We hire out and sell groundcare machines to councils and to road and rail contractors.
We need a remote-controlled tracked flail mower for banks that are too steep for a person to follow the machine.

1. Volume: 300 machines a year. Works cost aim: EUR 9,500 each.
2. Cut: a swath of at least 850 mm through grass, brambles and woody stems up to 20 mm. Stubble height adjustable from 30 to 50 mm.
3. Slopes: work up, down and across banks of up to 45 degrees. At least 4 km/h on the level.
4. Recovery: haul itself backwards out of a ditch with a pull of 14.7 kN at the rear.
5. Cutting head: follows the ground while cutting, and lifts at least 250 mm clear for stumps and loading.
6. Transport: at most 2.3 m long, 1.3 m wide and 0.9 m high with the head down, and at most 500 kg, for our trailers. At least 140 mm of clearance under the body between the tracks.
7. Control: by radio from 150 m. A stop on the machine, or a lost signal, must stop both travel and cutter.
8. Protection: whatever guards engine and fuel must take 1 kN at any point, downward or rearward, from branches or a person leaning on it.
9. Safety: thrown material held back at front and rear, and all drives covered.
10. Environment: outdoors all year, in rain, dust and wet cuttings. Our depots have petrol and mains power; the sites have neither.
11. Service: hire-yard staff change cutting edges and adjust the drives with hand tools. Bearings and other drive wear parts must come from trade stock.

**Design reasoning**

**What a 45 degree bank asks of the drives**

I take 380 kg as the design mass. At 45 degrees the tracks must pull 380 × 9.81 × 0.707 = 2,640 N. At the track's cord radius of 120 mm that is 158 N m for each sprocket. Rolling and steering come on top, so I allow 205 N m. At 25 degrees the same sum gives 95 N m.

For the cutter and the alternator together I choose an 18 kW engine. The other loads are the 14.7 kN recovery pull and 1 kN on the protective frame.

**Petrol for cutting, electricity for travel**

An all-electric machine would be quiet and simple. One hour at 18 kW takes 75 sealed batteries of 12 V 20 Ah at 5.7 kg each. That is 428 kg of a 500 kg machine, so it loses.

Hydrostatic track drives would work, but they need pumps, motors, a cooler and servo valves for the radio. Climbing 45 degrees at 4 km/h takes only 2.9 kW, which two small electric motors can supply for a short climb. They also bring spring-applied brakes, and they suit the cost aim better.

So a 764 cm3 V-twin drives the cutter by belt, and a 2.5 kW alternator that charges a 48 V battery. Each track has a 1,500 W brushless gearmotor. At 3,000 rpm it gives 4.8 N m, and through 28.1:1 at 91 % that is 123 N m at 107 rpm. With 11 teeth at about 68 mm pitch the machine runs 4.8 km/h. The gearmotor gives 205 N m for two minutes at a time, until its thermistor cuts the current back, and it peaks at 300. The brake holds 8 × 28.1 = 225 N m.

**Tracks without springs**

Each track runs on a high sprocket, carried by its gearmotor, and on two idlers and three rollers that are bolted rigidly into a folded 4 mm beam. At walking pace I do without suspension, which saves money. An M16 screw pushes the rear idler back to tension the track.

Ten wheels a machine make 3,000 a year, enough for sand-cast iron with 2 degrees of draft. Each has two 6204 bearings. One seat is 14 mm deep and the other 15, so the second bearing stops on the axle's shoulder and the clamping bolts put no load across the balls.

**A head that swings about its own drive shaft**

The head must swing 55 degrees while its rotor is driven. If it pivoted 100 mm away from the cross shaft, that pulley would move 2 × 100 × sin 27.5° = 92 mm, and the engine's belt would slacken or tighten with it. I therefore make the pivot a 70 mm tube with the cross shaft running inside it. Both belts keep their length at every head height.

The first belt runs from 125 to 150 mm pulleys, which turns 3,600 into 3,000 rpm and 48 N m into 58 N m. The second runs 1:1 to the rotor. On the rotor's 30 mm pulley seat, 58 N m gives 16 × 58,000 / (π × 30³) = 11 MPa in torsion before the keyway is counted, so torsion is no concern there.

Thirty pairs of flails reach 142 mm from the axis, so their tips run at 45 m/s. They hang in twelve rows, ordered so that their pulls and couples cancel. The rotor is welded and straightened, and its journals are ground afterwards, because welding would spoil finished seats.

**Lifting, yet following the ground**

A self-locking 6 kN screw actuator lifts the head. Its smallest lever over the travel is about 105 mm, so it gives 630 N m. The head, estimated at 100 kg, lies 424 mm ahead of the pivot at the worst height and needs 416 N m. The swing uses 119 of 125 mm of stroke.

A locked screw would hold the head rigid over bumps. The actuator's foot is therefore pinned to a bronze block in a slot with 30 mm of travel. The head's weight seats the block, and rising ground slides it forward, so the head can rise about 14 degrees without loading the screw. The skids swing 7.5 degrees about their front bolts to set the cut.

**A folded tub**

At 300 a year press tools don't pay, so the chassis is laser-cut, folded and welded: a 3 mm S235 tub on three 50 × 40 × 2.5 mm box members. They lie under the floor at 200 mm and leave 160 mm of clearance. Members 60 mm deep would leave 140 mm and no margin.

The cage is sawn mostly from 34 × 2 mm tube. Its longest bar spans 970 mm between nodes. With 1 kN in the middle and free ends, 242 N m on 1,520 mm³ gives 160 MPa, below the 235 MPa of the steel.

The fuel tank stands about 65 mm above the side rails, so the cage alone would leave it bare. Two hoops of 28 × 2 mm tube, tied by two flat bars, therefore span it. The wider one measures 697 mm between its legs: 174 N m on 990 mm³ gives 176 MPa. A flat bar, 129 mm long, sees 101 MPa. The hoops stand on four of the deck's bolts. The filler cap lies 18 mm below their tops and is reached between them.

The winch goes on a 6 mm S355 plate against the rear wall, with a box beam behind. The rope leaves 40 mm below the drum's axis. Each lower M8 bolt therefore carries 3.68 + 3.87 = 7.55 kN, or about 206 MPa on 36.6 mm².

**Keeping stones in and water out**

The hood's front lip dips under the nose hinge. Chains close the front and a rubber flap closes the rear. Sheet guards cover the belts, all but the front end of the alternator's. Bare sprockets would leave two drives open, so each turns between two bolted sheets, 2 mm thick on the inside and 3 mm on the outside. They end 21 mm above the track beam, and mud falls out there and at both ends.

The switchgear sits in a foam-sealed rear box with filtered air. Leads pass its bulkhead in grommets, and leads to the cover hang in loops so that it can be lifted. Five batteries stand low at the rear, where they help to balance the head: four in series for 48 V, and one for starter, clutch, lift and winch.

The stop button and a radio-controlled master switch both lie in the supply of all coils. Either one drops the main contactor, sets the brakes, opens the clutch and stops the engine.

**Assembly and hire-yard service**

Alternator and actuator go into the empty tub first. Wheels, gearmotors, tracks and sprocket guards follow, then the engine. The head is offered up and the cross tube pushed through as its pivot pin. Pulleys, belts, guards, winch, batteries, box, cage, deck and tank frame come last.

The nose opens 105 degrees and is pinned there for changing flails. The engine slides 52 mm and a jack screw tensions its belt. A draw bolt tensions the rotor belt. To reach a track's tension screw, staff take off the outer sprocket guard, which has two bolts. Engine, gearmotors, bearings, belts, pulleys, actuator, winch and radio are bought.

**Check against the brief**

1. Cost: not costed, so EUR 9,500 isn't shown; parts and labour must be priced before release. Folded sheet, rigid tracks, electric travel and stock drive parts serve it. The processes suit 300 a year.
2. Swath 960 mm: met. Stubble 25 to 65 mm: met. Stems of 20 mm: to be tested. The tracks are 1,040 mm wide over all, so each rolls a 40 mm strip of uncut grass.
3. Speed 4.8 km/h: met. Slopes: missed in part. The motors climb 25 degrees at rated torque, though at 447 kg that takes 111 of the 123 N m before rolling and steering, but 45 only for two minutes at a time. At the 447 kg that the machine may reach, 45 degrees takes 186 of the 205 N m, which leaves little for rolling and steering. Both motors at rated load draw 2 × 35 A × 48 V = 3.4 kW against the alternator's 2.5, so long climbs also drain the battery. It needs gearmotors rated for well over the 208 N m that 45 degrees takes at 500 kg, with a supply to match. Their brakes, at 225 N m only 8 % above that, must grow too, and set before heat cuts the current and lets it run back downhill. As small motors were chosen for short climbs, hydrostatic drives must be priced against these. Facing downhill with the head right up, I estimate tipping at about 41 degrees; steep banks must be descended with the head on its skids, or backwards. A tilt sensor, and a switch that senses the raised head, must block lifting, and stop travel with the head up, well before 41 degrees nose-down; its limit has to be worked out. At 45 degrees the tracks must grip with as much force as they press on the bank. That grip, stability across the slope and the engine's oil supply at 45 degrees are to be tested.
4. Pull of 14.7 kN: missed on the figures I have. The winch is sold as a 1.5 t unit, but its 260 N m at 40 mm radius gives 6.5 kN. It must give way to one with 14.7 × 40 = 588 N m at the drum, with rope, battery, leads, relay and fuse to suit. The mounting, laid out for 14.7 kN, needs a pull test.
5. Lift: about 270 mm under skids, hood and belt case, which meets the target. The arm's lever hangs at about 237 mm, but between the tracks and close ahead of the tub's floor at 200 mm. Whatever passes under the floor clears the lever by 37 mm, so it limits nothing. Ground following: to be tested.
6. Size 2.03 × 1.14 × 0.83 m with the hand-held transmitter off: met. Clearance 160 mm: met. Mass: to be weighed. With winch and transmitter it may reach 447 kg, still under 500. The heavier gearmotors, supply and winch must fit into the 53 kg left.
7. Radio rated for 200 m: met on rating. Both stop functions: to be tested.
8. Frame: the cage's longest bar and the wider hoop over the tank hold by the sums above. The joints and the whole cage are to be tested, above all the narrow right end of the plate that ties the upper posts to the lower ones, and the hoops' feet, which have one bolt each. The 2 mm deck isn't shown to take 1 kN: its bending between the tabs has to be worked out. Between top bar and cross bar about 320 mm stand open over the plastic air cleaner, and between cross bar and deck about 130 mm; bars or mesh must close both gaps.
9. Guards at front, rear, belts and sprockets are provided. The alternator's guard ends about 100 mm short of the crankshaft, so its belt is open from above at the crank pulley: missed there. The guard must reach over that pulley. The sprocket guards reach about 180 mm or more past the points where the track runs onto the teeth; whether a hand can still get there round their ends, or reach the sprocket through the 76 mm slot that the inner sheet has under the gearmotor's boss, is to be tested. Thrown objects: to be tested.
10. Sealing against rain and dust: to be tested. The engine charges both supplies on site, but at about 0.3 kg/kWh the 6 litres of petrol last some 50 minutes at 18 kW. Will the buyer refill from cans, or must the tank grow?
11. Hand-tool adjustment: met. Bearings, belts and rubber tracks are trade stock, but the sprockets, the track wheels, the bushes of pivot and flails and the actuator's bronze block wear too and are our own parts: missed there. The bushes must become a trade size. Trade sprockets and wheels would mean new hubs and track beams: will the buyer take ours, and the block, from stock?

The model that follows still lacks the changes that points 3, 4, 8, 9 and 11 ask for. They, the open sums and the buyer's answers hold up its release.

design.py (build123d, millimetres) builds the pieces and their assembly, and ends with product, the parts list, where each made piece names the folder of its shop programs. Its other words: bodies: what moves as one, the first standing still; joins: how the copies of a body hold; joints: a tree, each at 0 in the pose drawn; stops: copies that meet at the end of a range; loops: pins that close a linkage; couples: gears, screws, belts and cables; rolls: how it runs on the floor; cables: drawn only; order: each copy with the way it comes from, and how far; show: about six seconds of the product at work; along: threaded on before the wire is fixed; yearly: how many are made in a year; spec: the ratings, loads, sizes and flows of such a product; drives: what moves each axis; tools: tool points with their payload. Part 1 of 5:

FILE: design.py
"""Radio-controlled tracked flail mower. x points to the rear, y to the machine's right, z up."""

from collections import defaultdict
from functools import cache
from math import asin, atan2, cos, degrees, hypot, pi, radians, sin, tan

from build123d import *


# ---------------------------------------------------------------- sizes: undercarriage
TRACK_Y, TRACK_W, TRACK_LINKS = 430, 180, 40
CARCASS, LUG_H, CORD_DEPTH, HORN_H = 20, 22, 12, 30
TRACK_PHASE = 27  # first sprocket pocket, along the cords from where the track meets the sprocket
LUG_TOP = [(24, 27), (22, 43), (6, 44), (-10, 71), (-23, 67), (-13, 42), (-5, 19), (8, 20), (11, 28)]
LUG_FOOT = [(33, 20), (31, 52), (14, 54), (-5, 89), (-31, 89), (-21, 41), (-11, 12), (13, 12), (17, 21)]
IDLER_R, IDLER_W, ROLLER_R, ROLLER_GAP, ROLLER_W = 88, 20, 76, 58, 94
IDLER_Z, ROLLER_Z = LUG_H + CARCASS + IDLER_R, LUG_H + CARCASS + ROLLER_R
FRONT_IDLER_X, REAR_IDLER_X = -462, 486
ROLLER_XS = [6 + 218 * k for k in (-1, 0, 1)]
HUB_R, HUB_L, HUB_BORE, WHEEL_WEB, WHEEL_RIM, DRAFT = 30, 84, 41, 6, 7, 2
WHEEL_BEARING = (20, 47, 14)  # 6204-2RS
WHEEL_SEATS = (WHEEL_BEARING[2], WHEEL_BEARING[2] + 1)  # depths: the second bearing stops on the axle's shoulder, clear of the hub's
SEAT_PRESS, SHAFT_PRESS, SLIP = 0.02, 0.01, 0.02  # N7 seats for outer rings, k5 for inner rings that turn, g6 for those that are clamped
AXLE_D, AXLE_THREAD, AXLE_TAP = 25, 12, 28
SPACER_D, SPACER_BORE, SPACER_LEAD = 28, 20.2, 1
SPROCKET, SPROCKET_R, SPROCKET_TEETH, SPROCKET_T, TOOTH_H = (116, 426), 108, 11, 15, 16
SPROCKET_HEX, RECESS_R, RECESS, WINDOW_R, SPOKE_W, SPOKE_LEAN, TOOTH_W = 32, 93, 2, (42, 82), 38, 4, (30, 14)
BEAM_X, BEAM_TOP_X, BEAM_Z, BEAM_W, BEAM_T = (-492, 555), (-437, 500), (94, 204), 130, 4
BEAM_NOTCH_X, BEAM_NOTCH_W, AXLE_SLOT = (-400, 325), 58, (445, 538)
BEAM_INSIDE = BEAM_W - 2 * BEAM_T
STACK_L = BEAM_INSIDE - 0.8  # a wheel with its spacers slides into the coated beam, whose walls the bolts then draw in
AXLE_L = STACK_L - 1  # so that its bolts clamp the spacers and inner rings
YOKE_X, YOKE_H, YOKE_T, YOKE_BACK_T, YOKE_PLAY = 362, 44, 6, 12, 0.5
TENSION_Z, TENSION_LUG_X, TENSION_LUG_W, TENSION_LUG_T, TENSION_SCREW = 230, 290, 96, 16, (16, 130)
SPROCKET_GUARD, SPROCKET_GUARD_T, BOSS_WAY = (0.38, 12), (2, 3), (240, 76)  # share of the way to the idlers, and distance inside the track; inner and outer sheet; slot for the gearmotor's boss
SHEET_LUG, SHEET_LUG_XS = (30, 58, 8, 42), (-80, 235)  # width, height, thickness, height of its bolt
SHEET_FACES = (TRACK_Y - BEAM_W / 2 + 2 * BEAM_T + SHEET_LUG[2], TRACK_Y + BEAM_W / 2 - 2 * BEAM_T)  # the lugs stand on the flat of the beam's top

# ---------------------------------------------------------------- sizes: chassis
TUB_X, TUB_HALF, TUB_Z, TUB_T, TUB_LIP = (-525, 571), 314, (200, 383), 3, 26
FLOOR, TUB_INNER = TUB_Z[0] + TUB_T, TUB_HALF - TUB_T
WALL_T, FRONT_WALL_TOP, REAR_WALL_TOP = 4, 320, 354
DRAIN_XS, DRAIN_Y, DRAIN_D, SPANNER_SLOT = (-480, 80, 505), 280, 20, (92, 40)
REAR_BEAM, KEEL_T = (50, 30, 2), 6  # they carry the winch and the lift actuator
LEVER_NOTCH_Y, PULLEY_NOTCH = 165, (237, 285)  # in the front wall
REAR_WINDOW = (165, 130, 100)  # the winch plate doubles the rear wall here: middle, width, height
CROSS_XS, CROSS_SECTION = (-400, -205, 165), (50, 40, 2.5)  # section
GUSSET_T, GUSSET_TOP, SKIRT_X = 6, 252, (-445, 490)
BEARER, BEARER_Z, BEARER_XS, BEARER_GAUGE = (50, 50, 5), 345, (22, 340), 27
FOOT_YS = (220, 265)  # gearmotor feet
CRANK, CRANK_HEIGHT, CRANK_D = (-185, 365), 133, 28.575  # 1 1/8 inch keyed shaft
ENGINE_BASE = [(x, y) for x in (-98, 98) for y in (-100, -2)]  # four M10 on 196 x 98
BED_X, BED_Y, BED_WINDOW = (-178, 135), (-150, 50), (90, 140)
ENGINE_TRAVEL, ALTERNATOR_TRAVEL = (-35, 17), (-20, 28)  # forward to lay a belt on, rearward to take it up
BASE_HALF, JACK_X, JACK_AT, JACK_LUG, JACK_SCREW = 122, -170, (20, 20), (40, 36, 10), 80  # crankcase; the lug from the crankshaft; its screw's y and height
PTO_Y, FAN_Y, ENGINE_TOP, CLEANER_Y, CLEANER_TOP = 70, -252, 268, -85, 710
ALTERNATOR, ALTERNATOR_BOLT, SHAFT_WAY, BRACKET_Y, BRACKET_T, BRACKET_TOP = (120, 440), (52, 26), 23, 66, 6, (92, 38)
SHIELD, SHIELD_POSTS, SHIELD_SPACER = (-215, 62, -55, -94), [(-100, 0), (36, -80)], (12, 2.5, 32)  # alternator guard: front, rear and top, lower edge, ear; along its belt
COUNTER, MOTOR = (76, 38), (146, 87)  # reducer shafts, from the sprocket's axis
REDUCER_Y, REDUCER_W, STAGE_RATIO, GEAR_R, PINION_R = 280, 75, 5.3, 71, 13
BATTERY, BATTERY_X, STRAP_Y = (181, 77, 167), 457, 294  # a row of three before BATTERY_X, and of two behind it
PAD_T, PAD_GAP, PAD_L = 6, 4, 150  # foam under the strap and between the batteries, squeezed by a third: it takes up their cases' scatter
BATTERY_PITCH, BATTERY_ROW = BATTERY[0] + PAD_GAP, (BATTERY[1] + PAD_GAP) / 2
BAY = (BATTERY_ROW + BATTERY[1] / 2, (BATTERY_PITCH + BATTERY[0]) / 2)  # from its middle to the stops
POLE, POLE_H, STRAP_W, STRAP_RIM, BATTERY_STOP, SIDE_STOP_L = (72, 24), 5, 60, 20, (340, 20, 3), 70

# ---------------------------------------------------------------- sizes: head and its drive
ROTOR, PIVOT = (-915, 195), (-532, 376)
ARM = (PIVOT[0] - ROTOR[0], PIVOT[1] - ROTOR[1])  # head sizes are measured from the rotor's axis
ARM_L, ARM_ANGLE = hypot(*ARM), degrees(atan2(ARM[1], ARM[0]))
LIFT_RANGE = (-8, 47)  # the skids reach level ground at -4.4; the rest is for hollows
CUT_WIDTH, END_T = 960, 6
HEAD_HALF = CUT_WIDTH // 2 + 10
END_Y = HEAD_HALF + END_T
HOOD_CENTRE, HOOD_R, HOOD_T, HOOD_BOTTOM = (10, 20), 190, 3, -35
LIP_L, LIP_SLOPE, LIP_CLEAR = 48, 50, 11  # the hood's front edge dips under the hinge, so that nothing is thrown past it
LINER_ANGLE, LINER_SPAN, LINER_T, RIB_T = 45, 82, 2, 6  # a chord that closes the hood's bend to a torsion box, with a bulkhead at the middle arm
SLOT_COVER, SLOT_COVER_BOLTS = (33, -62, 48, -140, 3), [(s * 34, -105) for s in (-1, 1)]  # half its neck, shoulder, half its foot, bottom, sheet
HOOD_REAR, HOOD_TOP = HOOD_CENTRE[0] + HOOD_R, HOOD_CENTRE[1] + HOOD_R
FLAP_Z, FLAP_T, FLAP_BOLT_Z, FLAP_BOLT_YS, STRIP = (-150, 10), 6, -11, [134 * (k - 3.5) for k in range(8)], (30, 3)
HINGE, HINGE_D, KNUCKLE, KNUCKLE_YS = (-149, 207), 12, (18, 2.5, 40), [235 * (k - 1.5) for k in range(4)]
NOSE_SLOPE, NOSE_T, NOSE_HALF, NOSE_OPEN = 14, 2, END_Y + 1, 105
NOSE_SEAT, NOSE_FACE, NOSE_BENDS = 90, 116, [(-313, 111), (-330, 27), (-258, 27)]
LOCK, LOCK_D, STAY_TAB, SPARE_HOLE = (-222, 140), 8, (28, 4), (-167, 164)  # a pin on the right holds the nose shut or open
CHAIN_X, CHAIN_YS, CHAIN_ROD_D, CHAIN_SLOT = -304, [39 * k for k in range(-12, 13)], 8, (28, 8)
CHAIN_Z = NOSE_BENDS[-1][1] + NOSE_T + CHAIN_ROD_D / 2
GUARD_TOP, GUARD_LEAN, GUARD_TUBE, GUARD_R, GUARD_LEG = (-197, 438), 27, (20, 2), 62, 351
GUARD_BOLTS, GUARD_BAR, GUARD_BAR_AT = (290, 335), (16, 1.5), 226
LEG_SLEEVE, LEG_HOLE = (12, 1.5), 12.2  # the bolts clamp through welded sleeves
GUARD_HALF = END_Y + GUARD_TUBE[0] / 2
MESH_T, MESH_HOLE, MESH_PITCH, MESH_COLUMNS, MESH_ROWS = 1.5, 9, 12, 94, 16
SKID_PATH = [(-236, -49), (-196, -110), (-85, -154), (15, -167), (163, -167), (200, -117)]
SKID_TOP = [(192, -95, 10), (130, -98, 20), (64, -127, 40), (-45, -121, 40), (-120, -88, 40), (-215, -42, 5)]
SKID_T, SKID_W, SKID_BOLTS, GRIP, GRIP_AT = 5, 45, [(-120, -112), (156, -144)], (12, 62), (134, -118, 23)
SKID_SWING = 7.5  # down about its front bolt: the skids carry the flails 25 to 65 above the ground
END_PLATE_FRONT = [(-252, 105, 30), (-228, -40, 30), (-170, -105, 30), (-80, -140, 40)]
END_PLATE_HEEL = [(70, -142, 20), (125, -159, 20), (170, -159, 10), (206, -116, 8)]  # behind the skid
CHEEK_FOOT = [(-332, 17, 6), (-218, 13, 6), (-140, 40, 6)]
ARM_BOSS, ARM_EYE, ARM_WINDOW = 52, 19, [(222, 72), (375, 78), (340, 108), (205, 114)]
ARM_DIP, ARM_BLEND = 45, 20  # the top edge dips under the pivot and the lever is slim, so that brow plate and actuator fork clear them when the raised head floats
CASE_R, CASE_Y, CASE_T = (88, 100), (END_Y + 1, 600), 1.5
CASE_LUGS, CASE_LUG, CASE_SCREW_Y = (120, 330), (30, 36, 8), END_Y + 24
VENT_RADII, VENT_W, VENT_ARC = (20, 31, 42, 53, 64), 4, 76
CROSS_TUBE, CROSS_TUBE_Y, CROSS_BEARING = (70, 6), (-542, 150), (30, 62, 16)  # 6206-2RS C3
CROSS_FLOAT = 2  # the right bearing locates the shaft; the left one slides in an H7 seat that is so much deeper
RING, RING_GAP, FLANGE, FLANGE_BOLT_R = (80, 10), 4, (136, 8), 55
BUSH_L, END_FLOAT, SET_COLLAR, SET_COLLAR_SCREW = 32, 0.5, (98, 19, 2), (10, 42)  # the right bush lies between the middle arm and a collar that is set by feeler
COLLAR_D, COLLAR_T, COLLAR_LAND, COLLAR_BOLTS, BUSH = 104, 25, 22, [(82, -26), (162, -26)], (80, 88, 3)
NIPPLE_ANGLE, GREASE_HOLE = 70, 4
WEB_Y, WEB_T, MID_ARM_T = 100, 6, 8
WEB_REACH, WEB_TAIL = 190, (87, 10)  # from the pivot to the web's back; the height of its tail there, and over the last cross member
MID_ARM_Y = WEB_Y + COLLAR_T + BUSH[2] + END_FLOAT + MID_ARM_T / 2
LEVER, RAM_FOOT, RAM_LUG, PIN_D = (54, -118), (-90, 243), (54, 100, 23), 12  # lift actuator
FORK_W, FORK_GAP, FORK_L, FOOT_FORK_L = 30, 12, 44, 64  # the forks' play takes up the welding's scatter
FLOAT, FLOAT_BLOCK, FLOAT_PLAY = 30, (25, 20, 11.5), 0.4  # the actuator's foot slides forward when the ground lifts the head
HEEL, HEAD_STOP = (30, -163), (85, 23)  # the middle arm's heel from the pivot, with the head right down, and the stop that it meets
RAM_EYE = (PIVOT[0] + LEVER[0], PIVOT[1] + LEVER[1])
RAM_L = hypot(RAM_EYE[0] - RAM_FOOT[0], RAM_EYE[1] - RAM_FOOT[1])
SHAFT_D, SEAT_D, SEAT_L, KEY, KEY_DEPTH, END_TAP = 35, 30, 35.5, (8, 7, 28), 4, 26  # DIN 6885 keys
KEYWAY_W = KEY[0] - 0.02  # P9
PULLEY_D, ROTOR_PULLEY_D, CLUTCH_D, PULLEY_W, PULLEY_HUB, PULLEY_NOSE = 150, 140, 125, 44, 36, 4  # two SPB grooves
JOCKEY, JOCKEY_D, JOCKEY_SLOT = (247, -30), 112, (-46, 15)  # along and across the belt case; its setting, for 1303 to 1357 of belt
DRAW_BOLT, DRAW_LUG, DRAW_LUG_AT = (12, 100, 25, 14), (40, 42, 8), 34  # DIN 444 eye bolt: thread, length, eye, its width
ROTOR_TUBE, ROTOR_HALF, DISC_T, STUB_D, STUB_Y = (89, 5), 470, 15, 40, (452, END_Y + 1.5)
ROTOR_JOURNAL, ROTOR_BOLT, IDLE_GAP = 35, 46, 4  # UCF207 flange bearing; the idle stub's shoulder stands clear of it
CENTRE_HOLE, RELIEF = 6, (2, 0.3)  # 60 degrees, in the idle stub; width and depth of the groove at a ground seat's shoulder
WEIGHT, WEIGHT_Y = (10, 60, 10), 458  # depth, arc, width
STATION_PITCH, ROW_ANGLE, FIRST_ROW = 30, 30, 15
# The flails' pulls and their couples add up to nothing, and no flail that folds back reaches another's bolt
STATION_ROWS = (6, 11, 3, 7, 0, 4, 9, 1, 5, 10, 2, 7, 11, 3, 8, 0, 5, 9, 1, 6, 10, 3, 7, 11, 4, 8, 1, 5, 9, 2)
FLAIL_PIVOT_R, LUG_T, LUG_W, FLAIL_BUSH = 72, 6, 32, (16, 10.2, 10)
LUG_GAP = FLAIL_BUSH[2] + 0.4
BLADE_T, BLADE_W, BLADE_WING, BLADE_SHANK, BLADE_BEND, BLADE_R = 4, 40, 58, 28, 45, 10
BEVEL_ANGLE, BEVEL_LAND, BEVEL_FROM = 30, 0.5, 14

# ---------------------------------------------------------------- sizes: cage, deck and rear box
CAGE_TUBE, POST_X, POST_Y, POST_Z, UPPER_POST_Y, UPPER_POST_TOP = (34, 2), -598, 240, (212, 470), 198, 687
CAGE_CORNER, CAGE_SLOPE, CAGE_REAR_Y, FRONT_RAIL_Y = (-109, 485, 730), 7.6, 297, 385
TOP_BAR_AT, MID_BAR, MID_BAR_Z, BROW_Z, BROW_T, COPE_SHORT = 0.27, (28, 2), 622, (425, 495), 4, 4
BROW_SLOTS, BROW_SLOT, BROW_NOTCH = [(-116 + 24 * k, 477) for k in (-1, 0, 1)], (12, 5), 45
CAGE_FOOT_T, CAGE_FOOT_Z, CAGE_FOOT_BOLTS, END_PLATE_T, CAGE_BOLTS = 5, 265, [(36, -30), (36, 30)], 5, [(234, 657), (260, 657)]
CAGE_FOOT, RAIL_PLATE_Z = (56, 100), (644, 670, 687)
TAB, TAB_US, DECK_BOLT_IN, DECK_T, DECK_LIFT = (36, 56, 8), (96, 253, 410), 58, 2, 6
DECK_NOTCH, DECK_SLOT, DECK_SLOT_AT, DECK_SLOT_STEP = [(150, 105), (108, 200), (44, 290)], (36, 15), (152, 265), (44, 9, 26)  # steps: along a row, and from row to row
TANK_U, TANK, TANK_BOLTS = 343, (200, 308, 72, 58), [(u, s * 178) for u in (-42, 30) for s in (-1, 1)]
TANK_HOOP, TANK_TIE, TANK_FOOT = (105, 70), (30, 8, 100), (5, 26)  # rise and bend; width, thickness and place; thickness, and from its bolt to the hoop's leg
BOX_X, BOX_T, BOX_HALF, BOX_FLANGE = (374, 577), 2, TUB_HALF + 2, 42
COVER_PATH = [(BOX_X[0], 683), (434, 691), (BOX_X[1], 634), (BOX_X[1], REAR_WALL_TOP + 1)]
SEAL_T, SEAL_GAP, FRONT_SEAL_W = 3, 2, 40  # foam under the cover, squeezed by a third
BULKHEAD_Z, BOX_BOLTS, BOX_PLUG, CHEEK_CUT = TUB_Z[1] + 4, [(432, 374), (432, 498)], (544, 386), (366, 516)
KNOB_Y, TOP_KNOB_AT, REAR_KNOB_Z, SWITCH_AT, STOP_Y, KEY_Y, ANTENNA_Y, SPARE_Y = 292, 24, 425, 78, -40, 82, -86, 22
PANEL_HOLE, PLUG_HOLE, CLINCH_HOLE = 22.4, 22, 8.75  # IEC 60947 22 mm switches, blanking plugs, M6 clinch nuts
GROMMETS, GROMMET_HOLE, LOOP_GROMMET, SMALL_GROMMET = [(170 * k, 418) for k in (-1, 0, 1)], 36, (-290, 622), (18, 12)
PIERCINGS = [  # for each grommet its leads: their place off its middle, and their diameter
    {"phases": (0, 3, 12), "sensors": (11, 5, 6)},
    {"starter": (0, -8, 10), "earth": (9, 0, 10), "loom": (-9, 0, 7), "servo": (-4, 9, 4), "radio": (4, 9, 4), "antenna": (0, 2, 3)},
    {"phases": (0, 3, 12), "sensors": (-11, 5, 6), "clutch": (-9, -6, 5), "raise": (0, -10, 4), "lower": (6, -10, 4)},
]
FAN, FAN_AT, FAN_BORE, FAN_PITCH, FAN_FILTER = (92, 25), (516, 462), 88, 82.5, (100, 3, 12)  # it blows in low on the right; its filter's size, flange and depth
OUTLET, OUTLET_AT, OUTLET_SLOT, OUTLET_SLOTS = (320, 22, 12), (-50, 657), (40, 12), (46, 6)  # air and gas leave high in the bulkhead, under the deck; pitch and count
WINCH, WINCH_PLATE_T, WINCH_PLATE_BOLTS = (640, 276), 6, [(s * 295, z) for s in (-1, 1) for z in (234, 333)]
WINCH_FEET = [(y, WINCH[1] + z) for y in (-62, 62) for z in (-38, 38)]  # the 124 x 76 pattern of small winches
GLAND, GLAND_D, GLAND_WAYS, BEAM_GROMMET = (-256, WINCH[1]), 25, (4.5, 8), (24, 18)  # two leads: off its middle, diameter
FAIRLEAD, FAIRLEAD_BOLT, CRADLE_T, ROPE_SLOT = (704, 253), 76, 8, (90, 28)
BOOT_Y, WINCH_MOTOR_R, ROPE_EYE, ROPE_LEAN = -194, 44.5, (746, 228), 22
PANEL, PANEL_Z, PANEL_BOLTS = (540, 196, 6), 548, [(y, z) for y in (-205, 205) for z in (-88, 0)]
BOARD, BOARD_AT, BOARD_LIFT, BOARD_HOLES = (140, 90, 1.6), (0, 48), 10, [(x, y) for x in (-65, 65) for y in (-40, 40)]
PLUGS = {"supply": (-54, -36), "stop": (-41, -36), "clutch": (-26, -36), "contactor": (-12, -36), "winch": (6, -36), "lift": (26, -36), "engine": (46, -36),  # the board's sockets, no two alike
         "left drive": (-47, 37), "pack": (-30, 37), "radio": (-14, 37), "fan": (2, 37), "right drive": (22, 37), "servo": (46, 37)}
UNITS = {  # on the equipment plate: width, height, depth, terminals, places
    "Motor controller": (150, 80, 50, 5, [(-180, 54), (180, 54)]),
    "Regulator": (70, 60, 35, 5, [(-215, -46)]),
    "Contactor": (55, 60, 55, 3, [(-122, -46)]),
    "Precharge resistor": (40, 18, 16, 2, [(-130, -1)]),
    "Shunt": (50, 16, 14, 3, [(-122, -88)]),
    "Fuse holder": (60, 30, 30, 2, [(-25, -26), (-25, -70)]),
    "Fuse block": (80, 30, 25, 6, [(85, -70)]),
    "Lift relay": (70, 30, 32, 5, [(85, -26)]),
    "Winch relay": (80, 60, 45, 5, [(195, -46)]),
}
RECEIVER, RECEIVER_AT, EAR_T = (70, 46, 24, 2), (0, 50), 5
TRANSMITTER = (-272, -38)

HEX = {6: (10, 4, 5.2, 7), 8: (13, 5.3, 6.8, 9.2), 10: (16, 6.4, 8.4, 11.4), 12: (18, 7.5, 10.8, 14.4), 16: (24, 10, 14.8, 0)}  # flats, head, nut, locknut
CLEAR = {3: 3.4, 4: 4.5, 6: 6.6, 8: 9, 10: 11, 12: 13}
LOCK_T, LOCK_WASHERS = 2.5, {6: (6.5, 13.5), 8: (8.7, 16.6), 10: (10.7, 21)}  # wedge-lock pairs, DIN 25201: under every bolt that shakes in a tapped hole
SIDES = (-1, 1)
UP = (Align.CENTER, Align.CENTER, Align.MIN)
DOWN = (Align.CENTER, Align.CENTER, Align.MAX)


# ---------------------------------------------------------------- drawing aids
def polar(r, angle, about=(0, 0)):
    return about[0] + r * cos(radians(angle)), about[1] + r * sin(radians(angle))


def turned(point, angle, about=(0, 0)):
    """A point of a frame that stands at "about", turned by "angle"."""
    return polar(hypot(*point), angle + degrees(atan2(point[1], point[0])), about)


def outline(*corners):
    """A flat face through corners (x, y), or (x, y, radius) where they are rounded."""
    points, runs = [Vector(c[0], c[1]) for c in corners], []
    for k, here in enumerate(points):
        back, on = (points[k - 1] - here).normalized(), (points[(k + 1) % len(points)] - here).normalized()
        radius, half = corners[k][2] if len(corners[k]) > 2 else 0, radians(back.get_angle(on)) / 2
        reach = radius / tan(half)
        runs.append((here + back * reach, here + (back + on).normalized() * (radius / sin(half) - radius), here + on * reach) if radius else (here,))
    edges = []
    for run, after in zip(runs, runs[1:] + runs[:1]):
        if len(run) == 3:
            edges.append(Edge.make_three_point_arc(*run))
        if (after[0] - run[-1]).length > 1e-6:
            edges.append(Edge.make_line(run[-1], after[0]))
    return Face(Wire(edges))


def beside(path, t):
    """The corners of a path that runs t to the left of the given one."""
    points = [Vector(*p) for p in path]
    lefts = [Vector(0, 0, 1).cross(b - a).normalized() for a, b in zip(points, points[1:])]
    shifts = [(a + b) * (t / (1 + a.dot(b))) for a, b in zip(lefts[:1] + lefts, lefts + lefts[-1:])]
    return [((p + s).X, (p + s).Y) for p, s in zip(points, shifts)]


def folded(path, t, *radii):
    """The section of a sheet that lies to the left of path, bent with these inside radii; the last one holds for all further bends."""
    other, near, far = beside(path, t), [], []
    for k in range(1, len(path) - 1):
        r = radii[min(k, len(radii)) - 1]
        left = (Vector(*path[k]) - Vector(*path[k - 1])).cross(Vector(*path[k + 1]) - Vector(*path[k])).Z > 0
        near.append((*path[k], r + t * left))
        far.append((*other[k], r + t * (not left)))
    return outline(path[0], *near, path[-1], other[-1], *far[::-1], other[0])


def loop(wheels, out=0):
    """The closed line round wheels (x, y, r), anticlockwise, lying "out" beyond them. A wheel on the back of the line has a negative r."""
    wheels = [(x, y, r + out) for x, y, r in wheels]
    leave = [degrees(atan2(b[1] - a[1], b[0] - a[0]) + asin((a[2] - b[2]) / hypot(b[0] - a[0], b[1] - a[1]))) - 90 for a, b in zip(wheels, wheels[1:] + wheels[:1])]
    edges = []
    for k, (x, y, r) in enumerate(wheels):
        wrap, after = (leave[k] - leave[k - 1]) % (360 if r > 0 else -360), wheels[(k + 1) % len(wheels)]
        edges.append(Edge.make_three_point_arc(*(polar(r, leave[k - 1] + wrap * f, (x, y)) for f in (0, 0.5, 1))))
        edges.append(Edge.make_line(polar(r, leave[k], (x, y)), polar(after[2], leave[k], after)))
    return Wire(edges)


def holes(points, d):
    """Cuts round holes in the sketch that is being drawn."""
    with Locations(*points):
        Circle(d / 2, mode=Mode.SUBTRACT)


def barrel(at, way, d, length, mode=Mode.ADD):
    """Adds a cylinder to the part that is being built, or cuts one from it."""
    with Locations(facing(at, way)):
        Cylinder(d / 2, length, align=UP, mode=mode)


def block(xs, ys, zs, mode=Mode.ADD):
    """Adds a block between the given limits to the part that is being built, or cuts one from it."""
    with Locations((sum(xs) / 2, sum(ys) / 2, sum(zs) / 2)):
        Box(abs(xs[1] - xs[0]), abs(ys[1] - ys[0]), abs(zs[1] - zs[0]), mode=mode)


def mirrored(half):
    """Corners of the right half of an outline, followed by those of its left half."""
    return [*half, *((-c[0], *c[1:]) for c in half[::-1])]


def facing(at, way):
    return Location(Plane(at, z_dir=way))


def side(y, at=(0, 0), turn=0):
    """Stands a piece's XY plane upright at y, as seen from the left; its z points to the left."""
    return Pos(at[0], y, at[1]) * Rot(90, 0, 0) * Rot(0, 0, turn)


def outward(s, y, at=(0, 0)):
    """Like side, with the piece's z pointing away from the machine's middle on side s."""
    return Pos(at[0], s * y, at[1]) * Rot(-90 * s, 0, 0)


def across(x, y=0, z=0):
    """Stands a piece's XY plane across the machine, as seen from the rear; its z points to the rear."""
    return Location(Plane((x, y, z), x_dir=(0, 1, 0), z_dir=(1, 0, 0)))


def on_head(point):
    return ROTOR[0] + point[0], ROTOR[1] + point[1]


FLIP = Rot(180, 0, 0)


# ---------------------------------------------------------------- undercarriage
TRACK_WHEELS = [(*SPROCKET, SPROCKET_R), (FRONT_IDLER_X, IDLER_Z, IDLER_R), (REAR_IDLER_X, IDLER_Z, IDLER_R)]
CORDS = loop(TRACK_WHEELS, CORD_DEPTH)


def link_place(k):
    """Frame of the track at link k: x along it, z outward from its inner face."""
    u = (TRACK_PHASE / CORDS.length + k / TRACK_LINKS) % 1
    along = CORDS.tangent_at(u)
    out = along.cross(Vector(0, 0, 1))
    return Location(Plane(CORDS.position_at(u) - out * CORD_DEPTH, x_dir=along, z_dir=out))


TOOTH_ANGLE = degrees(atan2(link_place(0).position.Y - SPROCKET[1], link_place(0).position.X - SPROCKET[0]))


def make_track():
    with BuildPart() as lug:
        with BuildSketch(Plane.XY.offset(CARCASS - 8)):
            add(outline(*LUG_FOOT))
        with BuildSketch(Plane.XY.offset(CARCASS + LUG_H)):
            add(outline(*LUG_TOP))
        loft(ruled=True)
        mirror(about=Plane.XZ)
    with BuildPart() as horn:
        for level, length, width, y in ((5, 44, 15, 19.5), (-HORN_H, 20, 8, 19)):
            with BuildSketch(Plane.XY.offset(level)):
                with Locations((0, y)):
                    Rectangle(length, width)
        loft(ruled=True)
        mirror(about=Plane.XZ)
    with BuildPart() as track:
        for inner, outer, width in ((0, CARCASS - 4, 112), (7, CARCASS - 2, TRACK_W), (7, CARCASS, 22)):
            with BuildSketch():
                add(Face(loop(TRACK_WHEELS, outer), [loop(TRACK_WHEELS, inner)]))
            extrude(amount=width / 2, both=True)
        with Locations(*(link_place(k + 0.5) for k in range(TRACK_LINKS))):
            add(lug.part)
            add(horn.part)
        with Locations(*(link_place(k) * Pos(0, 0, TOOTH_H + 1) for k in range(TRACK_LINKS))):
            Box(34, SPROCKET_T + 4, TOOTH_H + 6, align=DOWN, mode=Mode.SUBTRACT)  # pockets for the teeth
        split(bisect_by=Plane.XZ, keep=Keep.BOTTOM)  # the lugs lie flat on the ground
    return track.part


def make_sprocket():
    (inner, outer), (root, tip) = WINDOW_R, (w / 2 for w in TOOTH_W)
    with BuildPart() as part:
        with BuildSketch():
            Circle(SPROCKET_R)
            with PolarLocations(SPROCKET_R, SPROCKET_TEETH, TOOTH_ANGLE):
                add(outline((-4, -root), (TOOTH_H, -tip, 3), (TOOTH_H, tip, 3), (-4, root)))
            with BuildSketch(mode=Mode.SUBTRACT) as windows:
                Circle(outer)
                Circle(inner, mode=Mode.SUBTRACT)
                for turn in (0, 90):
                    Rectangle(2 * outer + 2, SPOKE_W, rotation=SPOKE_LEAN + turn, mode=Mode.SUBTRACT)
                fillet(windows.vertices(), 5)
            RegularPolygon(SPROCKET_HEX / 2, 6, major_radius=False, mode=Mode.SUBTRACT)
        extrude(amount=SPROCKET_T)
        with Locations((0, 0, SPROCKET_T)):
            Cylinder(RECESS_R, RECESS, align=DOWN, mode=Mode.SUBTRACT)
    return part.part


def wheel_profile(radius, gap, width):
    """Upper half of a cast wheel's section, from the hub's end outward. gap: between a roller's two rims."""
    slope, end, rim = tan(radians(DRAFT)), HUB_L / 2, width / 2
    web = gap / 2 + WHEEL_WEB if gap else WHEEL_WEB / 2
    inside = radius - WHEEL_RIM
    corners = [(HUB_R - (end - web) * slope, end), (HUB_R, web, 3), (inside, web, 3), (inside + (rim - web) * slope, rim), (radius, rim)]
    return corners + ([(radius, gap / 2), (HUB_R, gap / 2, 4)] if gap else [])


def cast_wheel(radius, gap, width):
    seat, end = WHEEL_BEARING[1] - SEAT_PRESS, HUB_L / 2
    upper, lower = ([(HUB_BORE / 2, end - deep), (seat / 2, end - deep), (seat / 2, end - 0.8), (seat / 2 + 0.8, end), *wheel_profile(radius, gap, width)] for deep in WHEEL_SEATS)
    with BuildPart() as part:
        with BuildSketch(Plane.XZ):
            add(outline(*upper, *((c[0], -c[1], *c[2:]) for c in lower[::-1])))
        revolve(axis=Axis.Z)
    return part.part


def make_idler():
    return cast_wheel(IDLER_R, 0, IDLER_W)


def make_roller():
    return cast_wheel(ROLLER_R, ROLLER_GAP, ROLLER_W)


AXLE_SHOULDER = HUB_L / 2 - WHEEL_BEARING[2]
SPACER_L = (STACK_L - HUB_L) / 2
SHORT_SPACER_L = SPACER_L - YOKE_T


def make_axle():
    with BuildPart() as part:
        Cylinder((WHEEL_BEARING[0] - SLIP) / 2, AXLE_L)
        chamfer(part.edges().filter_by(GeomType.CIRCLE), 0.8)
        Cylinder(AXLE_D / 2, 2 * AXLE_SHOULDER)
        for s in SIDES:
            barrel((0, 0, s * AXLE_L / 2), (0, 0, -s), AXLE_THREAD, AXLE_TAP, Mode.SUBTRACT)
            barrel((0, 0, s * AXLE_L / 2), (0, 0, -s), 10.2, AXLE_TAP + 5, Mode.SUBTRACT)
    return part.part


def sleeve(d, bore, length, edge=0.3):
    with BuildPart() as part:
        with BuildSketch():
            Circle(d / 2)
            holes([(0, 0)], bore)
        extrude(amount=length)
        if edge:
            chamfer(part.edges().filter_by(GeomType.CIRCLE).group_by(Axis.Z)[-1], edge)
    return part.part


def wheel_spacer(length):
    with BuildPart() as part:
        add(sleeve(SPACER_D, SPACER_BORE, length, 0))
        chamfer(part.edges().filter_by(GeomType.CIRCLE).group_by(Axis.Z)[-1].sort_by(SortBy.RADIUS)[-1], SPACER_LEAD)
    return part.part


def make_wheel_spacer():
    return wheel_spacer(SPACER_L)


def make_short_spacer():
    return wheel_spacer(SHORT_SPACER_L)


def make_track_beam():
    half, (low, top) = BEAM_W / 2, BEAM_Z
    shoulder = top - 2 * BEAM_T
    with BuildPart() as part:
        with BuildSketch(Plane.YZ.offset(BEAM_TOP_X[0])):
            add(folded([(half, shoulder - 1), (half, top), (-half, top), (-half, shoulder - 1)], BEAM_T, BEAM_T))
        extrude(amount=BEAM_TOP_X[1] - BEAM_TOP_X[0])
        with BuildSketch(Plane.XZ.offset(half - BEAM_T), Plane.XZ.offset(-half)):
            add(outline((BEAM_X[0], low, 46), (BEAM_X[1], low, 40), (BEAM_X[1], shoulder, 55), (BEAM_X[0], shoulder, 52)))
            holes([(FRONT_IDLER_X, IDLER_Z), *((x, ROLLER_Z) for x in ROLLER_XS)], CLEAR[12])
            with Locations((sum(AXLE_SLOT) / 2, IDLER_Z)):
                SlotCenterToCenter(AXLE_SLOT[1] - AXLE_SLOT[0], 14, mode=Mode.SUBTRACT)
        extrude(amount=BEAM_T)
        with BuildSketch(Plane.XY.offset(top)):
            for end, root in zip(BEAM_X, BEAM_NOTCH_X):
                with Locations((end, 0)):
                    RectangleRounded(2 * abs(end - root), BEAM_NOTCH_W, 6)
        extrude(amount=-BEAM_T, mode=Mode.SUBTRACT)
    return part.part


def make_tension_lug():
    rise = TENSION_Z - BEAM_Z[1]
    with BuildPart() as part:
        with BuildSketch():
            add(outline(*mirrored([(TENSION_LUG_W / 2, -rise), (TENSION_LUG_W / 2, 8 - rise, 3), (12, 19, 14)])))
            holes([(0, 0)], TENSION_SCREW[0])
        extrude(amount=TENSION_LUG_T)
    return part.part


YOKE_HALF = STACK_L / 2


def make_yoke_back():
    under = BEAM_Z[1] - BEAM_T - IDLER_Z - YOKE_PLAY
    with BuildPart() as part:
        with BuildSketch():
            add(outline(*mirrored([(YOKE_HALF, -YOKE_H / 2 - 6, 3), (YOKE_HALF, under, 8), (12, under, 1), (12, TENSION_Z - IDLER_Z + 12, 3)])))
        extrude(amount=YOKE_BACK_T)
    return part.part


def make_yoke_cheek():  # the track presses the axle into its fork
    with BuildPart() as part:
        with BuildSketch():
            add(outline((YOKE_X + YOKE_BACK_T - REAR_IDLER_X, -YOKE_H / 2), (20, -YOKE_H / 2, 5), (20, YOKE_H / 2, 5), (YOKE_X + YOKE_BACK_T - REAR_IDLER_X, YOKE_H / 2)))
            with Locations((20, 0)):
                SlotCenterToCenter(40, WHEEL_BEARING[0] + 0.4, mode=Mode.SUBTRACT)
        extrude(amount=YOKE_T)
    return part.part


def sprocket_guard(t, slotted):
    (reach, clear), (top, *idlers) = SPROCKET_GUARD, TRACK_WHEELS
    with BuildPart() as part:
        with BuildSketch():
            add(Face(loop([top, *(tuple(a + (b - a) * reach for a, b in zip(top, idler)) for idler in idlers)], -clear)))
            holes([(x, BEAM_Z[1] + SHEET_LUG[3]) for x in SHEET_LUG_XS], CLEAR[6])
            if slotted:
                with Locations((SPROCKET[0], SPROCKET[1] - BOSS_WAY[0] / 2)):
                    SlotCenterToCenter(*BOSS_WAY, rotation=90, mode=Mode.SUBTRACT)
        extrude(amount=t)
    return part.part


def make_inner_sprocket_guard():  # it drops over the gearmotor's boss
    return sprocket_guard(SPROCKET_GUARD_T[0], True)


def make_outer_sprocket_guard():
    return sprocket_guard(SPROCKET_GUARD_T[1], False)


def make_sprocket_guard_lug():
    width, height, t, bolt = SHEET_LUG
    with BuildPart() as part:
        with BuildSketch():
            add(outline(*mirrored([(width / 2, 0), (width / 2, height, 10)])))
            holes([(0, bolt)], 6)
        extrude(amount=t)
    return part.part


# ---------------------------------------------------------------- chassis
def cheek_front(bottom):
    """Front end of a wall that carries a collar: it stands clear of the cross tube."""
    return [(PIVOT[0] + 48, TUB_Z[1] - 2 * TUB_T), (PIVOT[0] + 48, PIVOT[1] - 25), (PIVOT[0] + 20, FRONT_WALL_TOP + 8), (TUB_X[0], FRONT_WALL_TOP + 8), (TUB_X[0], bottom)]


COLLAR_HOLES = [(PIVOT[0] + x, PIVOT[1] + z) for x, z in COLLAR_BOLTS]


def make_tub():
    (front, rear), (low, top), t = TUB_X, TUB_Z, TUB_T
    knee, shoulder, lip_from, lip_to, ear = low + 4 * t, top - 2 * t, PIVOT[0] + 92, BOX_X[0] - 2, BOX_BOLTS[1]
    with BuildPart() as part:
        with BuildSketch(Plane.YZ.offset(front)):
            add(folded([(-TUB_HALF, knee), (-TUB_HALF, low), (TUB_HALF, low), (TUB_HALF, knee)], t, t))
        extrude(amount=rear - front)
        with BuildSketch(Plane.XZ.offset(TUB_INNER), Plane.XZ.offset(-TUB_HALF)):
            add(outline((rear, knee), (rear, REAR_WALL_TOP), (ear[0] + 22, REAR_WALL_TOP, 10), (ear[0] + 22, ear[1] + 22, 15), (lip_to + 12, ear[1] + 22, 15),
                        (lip_to + 12, shoulder - 5, 3), (lip_to, shoulder - 5, 3), (lip_to, shoulder), *cheek_front(knee)))
            holes(COLLAR_HOLES, CLEAR[12])
            holes(BOX_BOLTS, CLEAR[8])
        extrude(amount=t)
        with BuildSketch(Plane.YZ.offset(lip_from)):
            add(folded([(TUB_HALF, shoulder - 1), (TUB_HALF, top), (TUB_HALF - TUB_LIP, top)], t, t))
            mirror(about=Plane.YZ)
        extrude(amount=lip_to - lip_from)
        for x in GUARD_FOOT_XS:
            barrel((x, GUARD_FOOT_Y, top), (0, 0, -1), CLEAR[6], t, Mode.SUBTRACT)
        with BuildSketch(Plane.XY.offset(low)):  # floor holes
            with Locations(*((CRANK[0] + x + sum(ENGINE_TRAVEL) / 2, y) for x, y in ENGINE_BASE)):
                SlotOverall(*SPANNER_SLOT)
            with Locations(*((BATTERY_X, s * STRAP_Y) for s in SIDES)):
                Circle(CLEAR[8] / 2)
            with Locations(*((x, s * DRAIN_Y) for x in DRAIN_XS for s in SIDES)):
                Circle(DRAIN_D / 2)
        extrude(amount=t, mode=Mode.SUBTRACT)
    return part.part


def end_wall(top):
    """Corners of a wall that is welded across the tub."""
    return [(-TUB_INNER, top), (-TUB_INNER, FLOOR + 4), (4 - TUB_INNER, FLOOR), (TUB_INNER - 4, FLOOR), (TUB_INNER, FLOOR + 4), (TUB_INNER, top)]


def make_front_wall():
    top, low = FRONT_WALL_TOP, FLOOR + 5
    with BuildPart() as part:
        with BuildSketch():
            add(outline(*end_wall(top), (PULLEY_NOTCH[0], top), (*PULLEY_NOTCH, 8), (LEVER_NOTCH_Y, PULLEY_NOTCH[1], 8), (LEVER_NOTCH_Y, low, 8), (WEB_Y + WEB_T, low, 8), (WEB_Y + WEB_T, top)))
            holes([(s * (POST_Y + y), CAGE_FOOT_Z + z) for s in SIDES for y, z in CAGE_FOOT_BOLTS], CLEAR[10])
            holes(COWL_BOLTS, CLEAR[6])
        extrude(amount=WALL_T)
    return part.part


def make_rear_wall():
    with BuildPart() as part:
        with BuildSketch():
            add(outline(*end_wall(REAR_WALL_TOP)))
            holes(WINCH_PLATE_BOLTS, CLEAR[12])
            holes(WINCH_FEET, CLEAR[8])
            holes([GLAND], GLAND_D + 2)
            with Locations(*((s * REAR_WINDOW[0], WINCH[1]) for s in SIDES)):
                RectangleRounded(*REAR_WINDOW[1:], 20, mode=Mode.SUBTRACT)
        extrude(amount=WALL_T)
    return part.part


def box_section(width, height, wall, half):
    with BuildPart() as part:
        with BuildSketch():
            RectangleRounded(width, height, 2 * wall)
            RectangleRounded(width - 2 * wall, height - 2 * wall, wall, mode=Mode.SUBTRACT)
        extrude(amount=half, both=True)
    return part.part


def make_rear_beam():  # it takes the winch's pull to the tub's sides
    with BuildPart() as part:
        add(box_section(*REAR_BEAM, TUB_INNER))
        barrel((0, -REAR_BEAM[1] / 2, -GLAND[0]), (0, 1, 0), BEAM_GROMMET[0], REAR_BEAM[1], Mode.SUBTRACT)
    return part.part


def make_pivot_web():  # its tail runs past the actuator's foot and ties it to all three cross members
    front = [(max(x, TUB_X[0] + WALL_T), z) for x, z in cheek_front(FLOOR)]
    back, toe = PIVOT[0] + WEB_REACH, CROSS_XS[2] + CROSS_SECTION[0] / 2
    with BuildPart() as part:
        with BuildSketch():
            add(outline((toe, FLOOR), (toe, FLOOR + WEB_TAIL[1], 3), (back, FLOOR + WEB_TAIL[0], 30), (back, TUB_Z[1] - 2 * TUB_T, 20), *front))
            holes(COLLAR_HOLES, CLEAR[12])
        extrude(amount=WEB_T)
    return part.part


CROSS_HALF = TRACK_Y - BEAM_W / 2


def make_cross_member():
    return box_section(*CROSS_SECTION, CROSS_HALF)


def flat_bar(length, width, t):
    with BuildPart() as part:
        with BuildSketch():
            RectangleRounded(length, width, 2)
        extrude(amount=t)
    return part.part


def make_skirt():
    return flat_bar(SKIRT_X[1] - SKIRT_X[0], CROSS_HALF - TUB_HALF, TUB_T)


def make_keel():  # under the actuator's lug, from cross member to cross member
    return flat_bar(CROSS_XS[2] - CROSS_XS[1] - CROSS_SECTION[0], CROSS_SECTION[1], KEEL_T)


def make_battery_stop():
    return flat_bar(*BATTERY_STOP)


def make_sill():  # it stops the front row, and keeps what runs along the floor from under the bulkhead
    return flat_bar(2 * (TUB_INNER - TUB_T), *BATTERY_STOP[1:])


def make_side_stop():
    return flat_bar(SIDE_STOP_L, *BATTERY_STOP[1:])


def make_gusset():
    reach, rise = CROSS_HALF - TUB_HALF - 2, GUSSET_TOP - FLOOR
    with BuildPart() as part:
        with BuildSketch():
            add(outline((6, 0), (reach, 0), (reach, 6), (5, rise), (0, rise), (0, 6)))
        extrude(amount=GUSSET_T / 2, both=True)
    return part.part


def make_drive_bearer():
    width, height, wall = BEARER
    with BuildPart() as part:
        with BuildSketch():
            add(outline((0, 0), (width, 0), (width, wall), (wall, wall), (wall, height), (0, height)))
        extrude(amount=TUB_INNER, both=True)
        for z in (s * y for s in SIDES for y in FOOT_YS):
            barrel((BEARER_GAUGE, 0, z), (0, 1, 0), CLEAR[10], wall, Mode.SUBTRACT)
    return part.part


BED_TOP = CRANK[1] - CRANK_HEIGHT


def slots(points, travel, width):
    """Cuts slots in the sketch that is being drawn, in which bolts at these points move so far along x."""
    with Locations(*((x + sum(travel) / 2, y) for x, y in points)):
        SlotCenterToCenter(travel[1] - travel[0], width, mode=Mode.SUBTRACT)


def make_engine_bed():
    with BuildPart() as part:
        with BuildSketch(Plane.YZ.offset(BED_X[0])):
            add(folded([(BED_Y[1], FLOOR), (BED_Y[1], BED_TOP), (BED_Y[0], BED_TOP), (BED_Y[0], FLOOR)], WALL_T, WALL_T))
        extrude(amount=BED_X[1] - BED_X[0])
        with BuildSketch(Plane.XY.offset(BED_TOP)):
            with Locations(*((x + sum(ENGINE_TRAVEL) / 2, y) for x, y in ENGINE_BASE)):
                SlotCenterToCenter(ENGINE_TRAVEL[1] - ENGINE_TRAVEL[0], CLEAR[10])  # the engine slides to tension its belt
            with Locations((sum(ENGINE_TRAVEL) / 2, sum(BED_Y) / 2)):
                RectangleRounded(*BED_WINDOW, 15)
        extrude(amount=-WALL_T, mode=Mode.SUBTRACT)
    return part.part


def make_jack_lug():  # its screw pushes the engine back against the belt
    width, height, t = JACK_LUG
    with BuildPart() as part:
        with BuildSketch():
            add(outline(*mirrored([(width / 2, -JACK_AT[1]), (width / 2, height - JACK_AT[1], 10)])))
            holes([(0, 0)], 10)
        extrude(amount=t)
    return part.part


FAN_BELT_ANGLE = degrees(atan2(ALTERNATOR[1] - CRANK[1], ALTERNATOR[0] - CRANK[0]))
ALTERNATOR_HOLES = [(x * ALTERNATOR_BOLT[0], z * ALTERNATOR_BOLT[1]) for x in SIDES for z in SIDES]


def make_alternator_bracket():
    front, rear, foot = BEARER_XS[0] - 20 - ALTERNATOR[0], BEARER_XS[1] + 20 - ALTERNATOR[0], BEARER_Z - ALTERNATOR[1]
    with BuildPart() as part:
        with BuildSketch():
            add(outline((front, foot), (rear, foot), (rear, foot + 30, 5), (BRACKET_TOP[0], foot + 40, 20), *mirrored([(*BRACKET_TOP, 12)]), (front, foot + 50, 5)))
            slots(ALTERNATOR_HOLES, ALTERNATOR_TRAVEL, CLEAR[8])
            slots([(0, 0)], ALTERNATOR_TRAVEL, SHAFT_WAY)
            holes([turned(at, FAN_BELT_ANGLE) for at in SHIELD_POSTS], 6)
            with Locations((0, BRACKET_TOP[1] / 2)):
                Rectangle(SHAFT_WAY, BRACKET_TOP[1], mode=Mode.SUBTRACT)
        extrude(amount=BRACKET_T)
    return part.part


def make_ram_lug():  # the head's weight keeps the block at the slot's rear end
    foot, (ahead, behind, top), (length, height, _) = FLOOR - RAM_FOOT[1], RAM_LUG, FLOAT_BLOCK
    with BuildPart() as part:
        with BuildSketch():
            add(outline((-ahead, foot), (behind, foot), (behind, foot + 10, 4), (length, top, 15), (-ahead, top, 10)))
            with Locations((-FLOAT / 2, 0)):
                RectangleRounded(length + FLOAT, height + FLOAT_PLAY, 1, mode=Mode.SUBTRACT)
        extrude(amount=MID_ARM_T)
    return part.part


def make_float_block():
    length, height, t = FLOAT_BLOCK
    with BuildPart() as part:
        with BuildSketch():
            RectangleRounded(length, height, 1.5)
            holes([(0, 0)], PIN_D)
        extrude(amount=t)
    return part.part


def make_head_stop():
    length, height = HEAD_STOP
    with BuildPart() as part:
        with BuildSketch():
            add(outline((0, 0), (length, 0), (length, 8, 3), (25, height, 10), (0, height, 2)))
        extrude(amount=MID_ARM_T)
    return part.part


NIPPLE_WAY = (*polar(1, NIPPLE_ANGLE), 0)

def make_collar():
    end, low, high = COLLAR_BOLTS[1][0] + COLLAR_LAND, COLLAR_BOLTS[1][1] - COLLAR_LAND, COLLAR_BOLTS[1][1] + COLLAR_LAND
    with BuildPart() as part:
        with BuildSketch():
            Circle(COLLAR_D / 2)
            add(outline((0, -COLLAR_D / 2), (end, low, 20), (end, high, 20), (COLLAR_D / 2 + 18, high, 25), polar(COLLAR_D / 2 - 2, 45)))
            holes([(0, 0)], BUSH[0])
            holes(COLLAR_BOLTS, CLEAR[12])
        extrude(amount=COLLAR_T)
        barrel((0, 0, COLLAR_T / 2), NIPPLE_WAY, 6, COLLAR_D, Mode.SUBTRACT)
    return part.part


BUSH_PRESS, BUSH_BORE = 0.08, CROSS_TUBE[0] + 0.3


def make_pivot_bush():
    d, flange, t = BUSH[0] + BUSH_PRESS, BUSH[1], BUSH[2]
    with BuildPart() as part:
        with BuildSketch(Plane.XZ):
            add(outline((BUSH_BORE / 2, t), (flange / 2, t), (flange / 2, 0), (d / 2, 0), (d / 2, 0.8 - BUSH_L), (d / 2 - 0.8, -BUSH_L), (BUSH_BORE / 2 + 0.8, -BUSH_L), (BUSH_BORE / 2, 0.8 - BUSH_L)))
        revolve(axis=Axis.Z)
        barrel((0, 0, -COLLAR_T / 2), NIPPLE_WAY, GREASE_HOLE, d, Mode.SUBTRACT)
    return part.part


PRIMARY_Y = CROSS_TUBE_Y[1] + PULLEY_NOSE + PULLEY_W / 2
SECONDARY_Y = CROSS_TUBE_Y[0] - PULLEY_NOSE - PULLEY_W / 2
GUARD_WALL_Y, GUARD_X, GUARD_Z, GUARD_EDGE_Y, GUARD_T = PRIMARY_Y + 32, (-574, -84), (290, 470), WEB_Y + COLLAR_T, 2  # primary belt guard
GUARD_FOOT_Y, GUARD_FOOT_XS, GUARD_FOOT, BACK_REAR_X = TUB_HALF - 17, (-420, -270, -120), (36, 3), -300
COWL_R, COWL_BEND, COWL_Y, COWL_BOLTS = 89, 66, (PRIMARY_Y - 30, PRIMARY_Y + 28), [(y, 262) for y in (176, 195)]  # round the front pulley
GUARD_VENTS, GUARD_VENT = (22, 13), (45, 5)  # pitch and count; length and width


def make_belt_guard():  # wall, roof and rear end; the cowl closes its front and the back its inner side
    y, t, (nose, rear), (low, roof) = GUARD_WALL_Y, GUARD_T, GUARD_X, GUARD_Z
    with BuildPart() as part:
        with BuildSketch(Plane.YZ.offset(nose)):
            add(folded([(y + t, low), (y + t, roof), (GUARD_EDGE_Y, roof)], t, t))
        extrude(amount=rear - 3 * t - nose)
        with BuildSketch(Plane.XY.offset(low)):
            add(folded([(rear, GUARD_EDGE_Y), (rear, y + t), (rear - 4 * t, y + t)], t, t))
        extrude(amount=roof - 3 * t - low)
        with BuildSketch(Plane.XZ.offset(-y)):
            with Locations((GUARD_FOOT_XS[1], (TUB_Z[1] + roof) / 2)):
                with GridLocations(GUARD_VENTS[0], 0, GUARD_VENTS[1], 1):
                    SlotOverall(*GUARD_VENT, rotation=90)
        extrude(amount=-t, mode=Mode.SUBTRACT)
    return part.part


def make_guard_foot():  # it stands on the tub's lip
    (width, t), wall = GUARD_FOOT, GUARD_WALL_Y + GUARD_T - GUARD_FOOT_Y
    with BuildPart() as part:
        with BuildSketch():
            add(outline(*mirrored([(width / 2, wall), (width / 2, 13, 8)])))
            holes([(0, 0)], CLEAR[6])
        extrude(amount=t)
    return part.part


def make_guard_back():  # about the pivot, under the right collar's bolts
    (low, top), rear, nose, clear = (z - PIVOT[1] for z in (GUARD_Z[0], GUARD_Z[1] - GUARD_T - 1)), BACK_REAR_X - PIVOT[0], GUARD_X[0] - PIVOT[0], BUSH[1] / 2 + 3
    with BuildPart() as part:
        with BuildSketch():
            add(outline((20, low, 5), (rear, low, 5), (rear, top, 5), (nose, top, 5), (nose, clear, 3), (clear, clear, clear - 1), (clear, -clear, 20), (20, -clear, 3)))
            holes(COLLAR_BOLTS, CLEAR[12])
        extrude(amount=GUARD_T)
    return part.part


COWL_REAR = TUB_X[0] - PIVOT[0] - GUARD_T


def make_cowl_band():  # about the pivot
    r, width, foot = COWL_R, COWL_Y[1] - COWL_Y[0], COWL_BOLTS[0][1] - PIVOT[1] - 14
    with BuildPart() as part:
        with BuildSketch():
            add(folded([(COWL_REAR, r), (-r, r), (-r, -r), (COWL_REAR, -r), (COWL_REAR, foot)], GUARD_T, COWL_BEND, COWL_BEND, GUARD_T))
        extrude(amount=width)
        block((COWL_REAR - 12, COWL_REAR + GUARD_T), (foot, GUARD_T - r), (COWL_Y[1] - LEVER_NOTCH_Y, width), Mode.SUBTRACT)
        for y, z in COWL_BOLTS:
            barrel((COWL_REAR, z - PIVOT[1], COWL_Y[1] - y), (1, 0, 0), CLEAR[6], GUARD_T, Mode.SUBTRACT)
    return part.part


def make_cowl_cheek():
    r, bend = COWL_R, COWL_BEND + GUARD_T
    with BuildPart() as part:
        with BuildSketch():
            add(outline((COWL_REAR, r), (-r, r, bend), (-r, -r, bend), (COWL_REAR, -r)))
            slots([(0, 0)], (0, r), CROSS_TUBE[0] + 6)
        extrude(amount=GUARD_T)
    return part.part


TORQUE_PIN = (14, 8.5, 40)


def make_torque_pin():
    return sleeve(*TORQUE_PIN)


def make_alternator_guard():
    (front, top, low, ear), t = SHIELD, BOX_T
    with BuildPart() as part:
        with BuildSketch():
            add(outline((front, low, 8), (-20, low, 20), (20, ear, 8), (top - 12, ear, 8), (top, low, 8), (top, top - 10), (front, top - 10)))
            holes(SHIELD_POSTS, CLEAR[6])
        extrude(amount=-t)
        with BuildSketch(Plane.YZ.offset(front)):
            add(folded([(top - 10, -t), (top, -t), (top, SHIELD_SPACER[2] - 4)], t, t))
        extrude(amount=top - front)
    return part.part


def make_guard_spacer():
    d, wall, length = SHIELD_SPACER
    return sleeve(d, d - 2 * wall, length, 0)


STRAP_HALF = BATTERY_PITCH + BATTERY[0] / 2 + 0.3


def make_battery_strap():  # a channel between its legs
    half, top = STRAP_HALF, BATTERY[2] + PAD_GAP
    with BuildPart() as part:
        with BuildSketch(Plane.YZ):
            add(folded([(-STRAP_Y - 14, 0), (-half, 0), (-half, top), (half, top), (half, 0), (STRAP_Y + 14, 0)], BOX_T, BOX_T))
        extrude(amount=STRAP_W / 2, both=True)
        with BuildSketch(Plane.XZ):
            rim = STRAP_W / 2 + 2 * BOX_T + 1
            add(folded([(-rim, top + STRAP_RIM), (-rim, top), (rim, top), (rim, top + STRAP_RIM)], BOX_T, BOX_T))
        extrude(amount=half - 4 * BOX_T, both=True)
        for s in SIDES:
            barrel((0, s * STRAP_Y, 0), (0, 0, 1), CLEAR[8], BOX_T, Mode.SUBTRACT)
    return part.part


# ---------------------------------------------------------------- cage and deck
DECK = Pos(CAGE_CORNER[0], 0, CAGE_CORNER[2]) * Rot(0, CAGE_SLOPE, 0)  # the rails' middle plane, x from the cross bar
RAIL_END_X = BOX_X[0] - END_PLATE_T
RAIL_U = (RAIL_END_X - CAGE_CORNER[0]) / cos(radians(CAGE_SLOPE))
RAIL_ANGLE = degrees(atan2(CAGE_REAR_Y - CAGE_CORNER[1], RAIL_U))


def cage_tubes():
    """Each tube of the cage: size, and for both ends its node with the sawing plane's normal and the tubes (way, diameter) that it is coped to."""
    d, rear, up, over = CAGE_TUBE[0], Vector(1, 0, 0), Vector(0, 0, 1), Vector(0, 1, 0)
    way = lambda a, b: (b - a).normalized()
    mitre = lambda a, b, c: (b, way(a, b) + way(b, c), [])
    cope = lambda node, run, *others: (node, run - others[0] * run.dot(others[0]) if len(others) == 1 else run, [(o, d) for o in others])
    tubes, ends = {}, defaultdict(list)
    for s, hand in zip(SIDES, ("Left", "Right")):
        foot, knee = (Vector(POST_X, s * POST_Y, z) for z in POST_Z)
        corner, tail = Vector(CAGE_CORNER[0], s * CAGE_CORNER[1], CAGE_CORNER[2]), (DECK * Pos(RAIL_U, s * CAGE_REAR_Y)).position
        seat, top = (Vector(POST_X, s * UPPER_POST_Y, z) for z in (BROW_Z[1], UPPER_POST_TOP))
        meet = Vector(corner.X, s * FRONT_RAIL_Y, corner.Z)
        tubes[hand + " lower post"] = (CAGE_TUBE, (foot, up, []), mitre(foot, knee, corner))
        tubes[hand + " strut"] = (CAGE_TUBE, mitre(foot, knee, corner), mitre(knee, corner, tail))
        tubes[hand + " side rail"] = (CAGE_TUBE, mitre(knee, corner, tail), (tail, rear, []))
        tubes[hand + " upper post"] = (CAGE_TUBE, (seat, up, []), mitre(seat, top, meet))
        tubes[hand + " front rail"] = (CAGE_TUBE, mitre(seat, top, meet), cope(meet, way(top, meet), over))
        ends["Cross bar"].append(cope(corner, over, way(knee, corner), way(corner, tail)))
        ends["Top bar"].append(cope(top + (meet - top) * TOP_BAR_AT, over, way(top, meet)))
        ends["Middle bar"].append(cope(Vector(POST_X, s * UPPER_POST_Y, MID_BAR_Z), over, up))
        ends["Guard bar"].append((Vector(s * GUARD_HALF, -GUARD_BAR_AT, 0), rear, [(over, GUARD_TUBE[0])]))
    sizes = {"Middle bar": MID_BAR, "Guard bar": GUARD_BAR}
    return tubes | {name: (sizes.get(name, CAGE_TUBE), *pair) for name, pair in ends.items()}


TUBES = cage_tubes()


def tube_plane(name):
    """A tube runs along z from its first node; x lies in the plane in which the cut at its far end leans."""
    _, (a, _, _), (b, normal, copes) = TUBES[name]
    run, lean = (b - a).normalized(), copes[0][0] if copes else normal
    return Plane(a, x_dir=lean - run * lean.dot(run), z_dir=run)


def tube_ends(name):
    """Both ends in the tube's own coordinates: the node's z, the saw cut's z and normal, and the copes."""
    plane, found = tube_plane(name), []
    local = lambda way: plane.to_local_coords(plane.origin + way.normalized())
    for s, (node, normal, copes) in zip(SIDES, TUBES[name][1:]):
        z = plane.to_local_coords(node).Z
        found.append((z, z - s * COPE_SHORT * bool(copes), local(normal), [(local(way), d) for way, d in copes]))
    return found
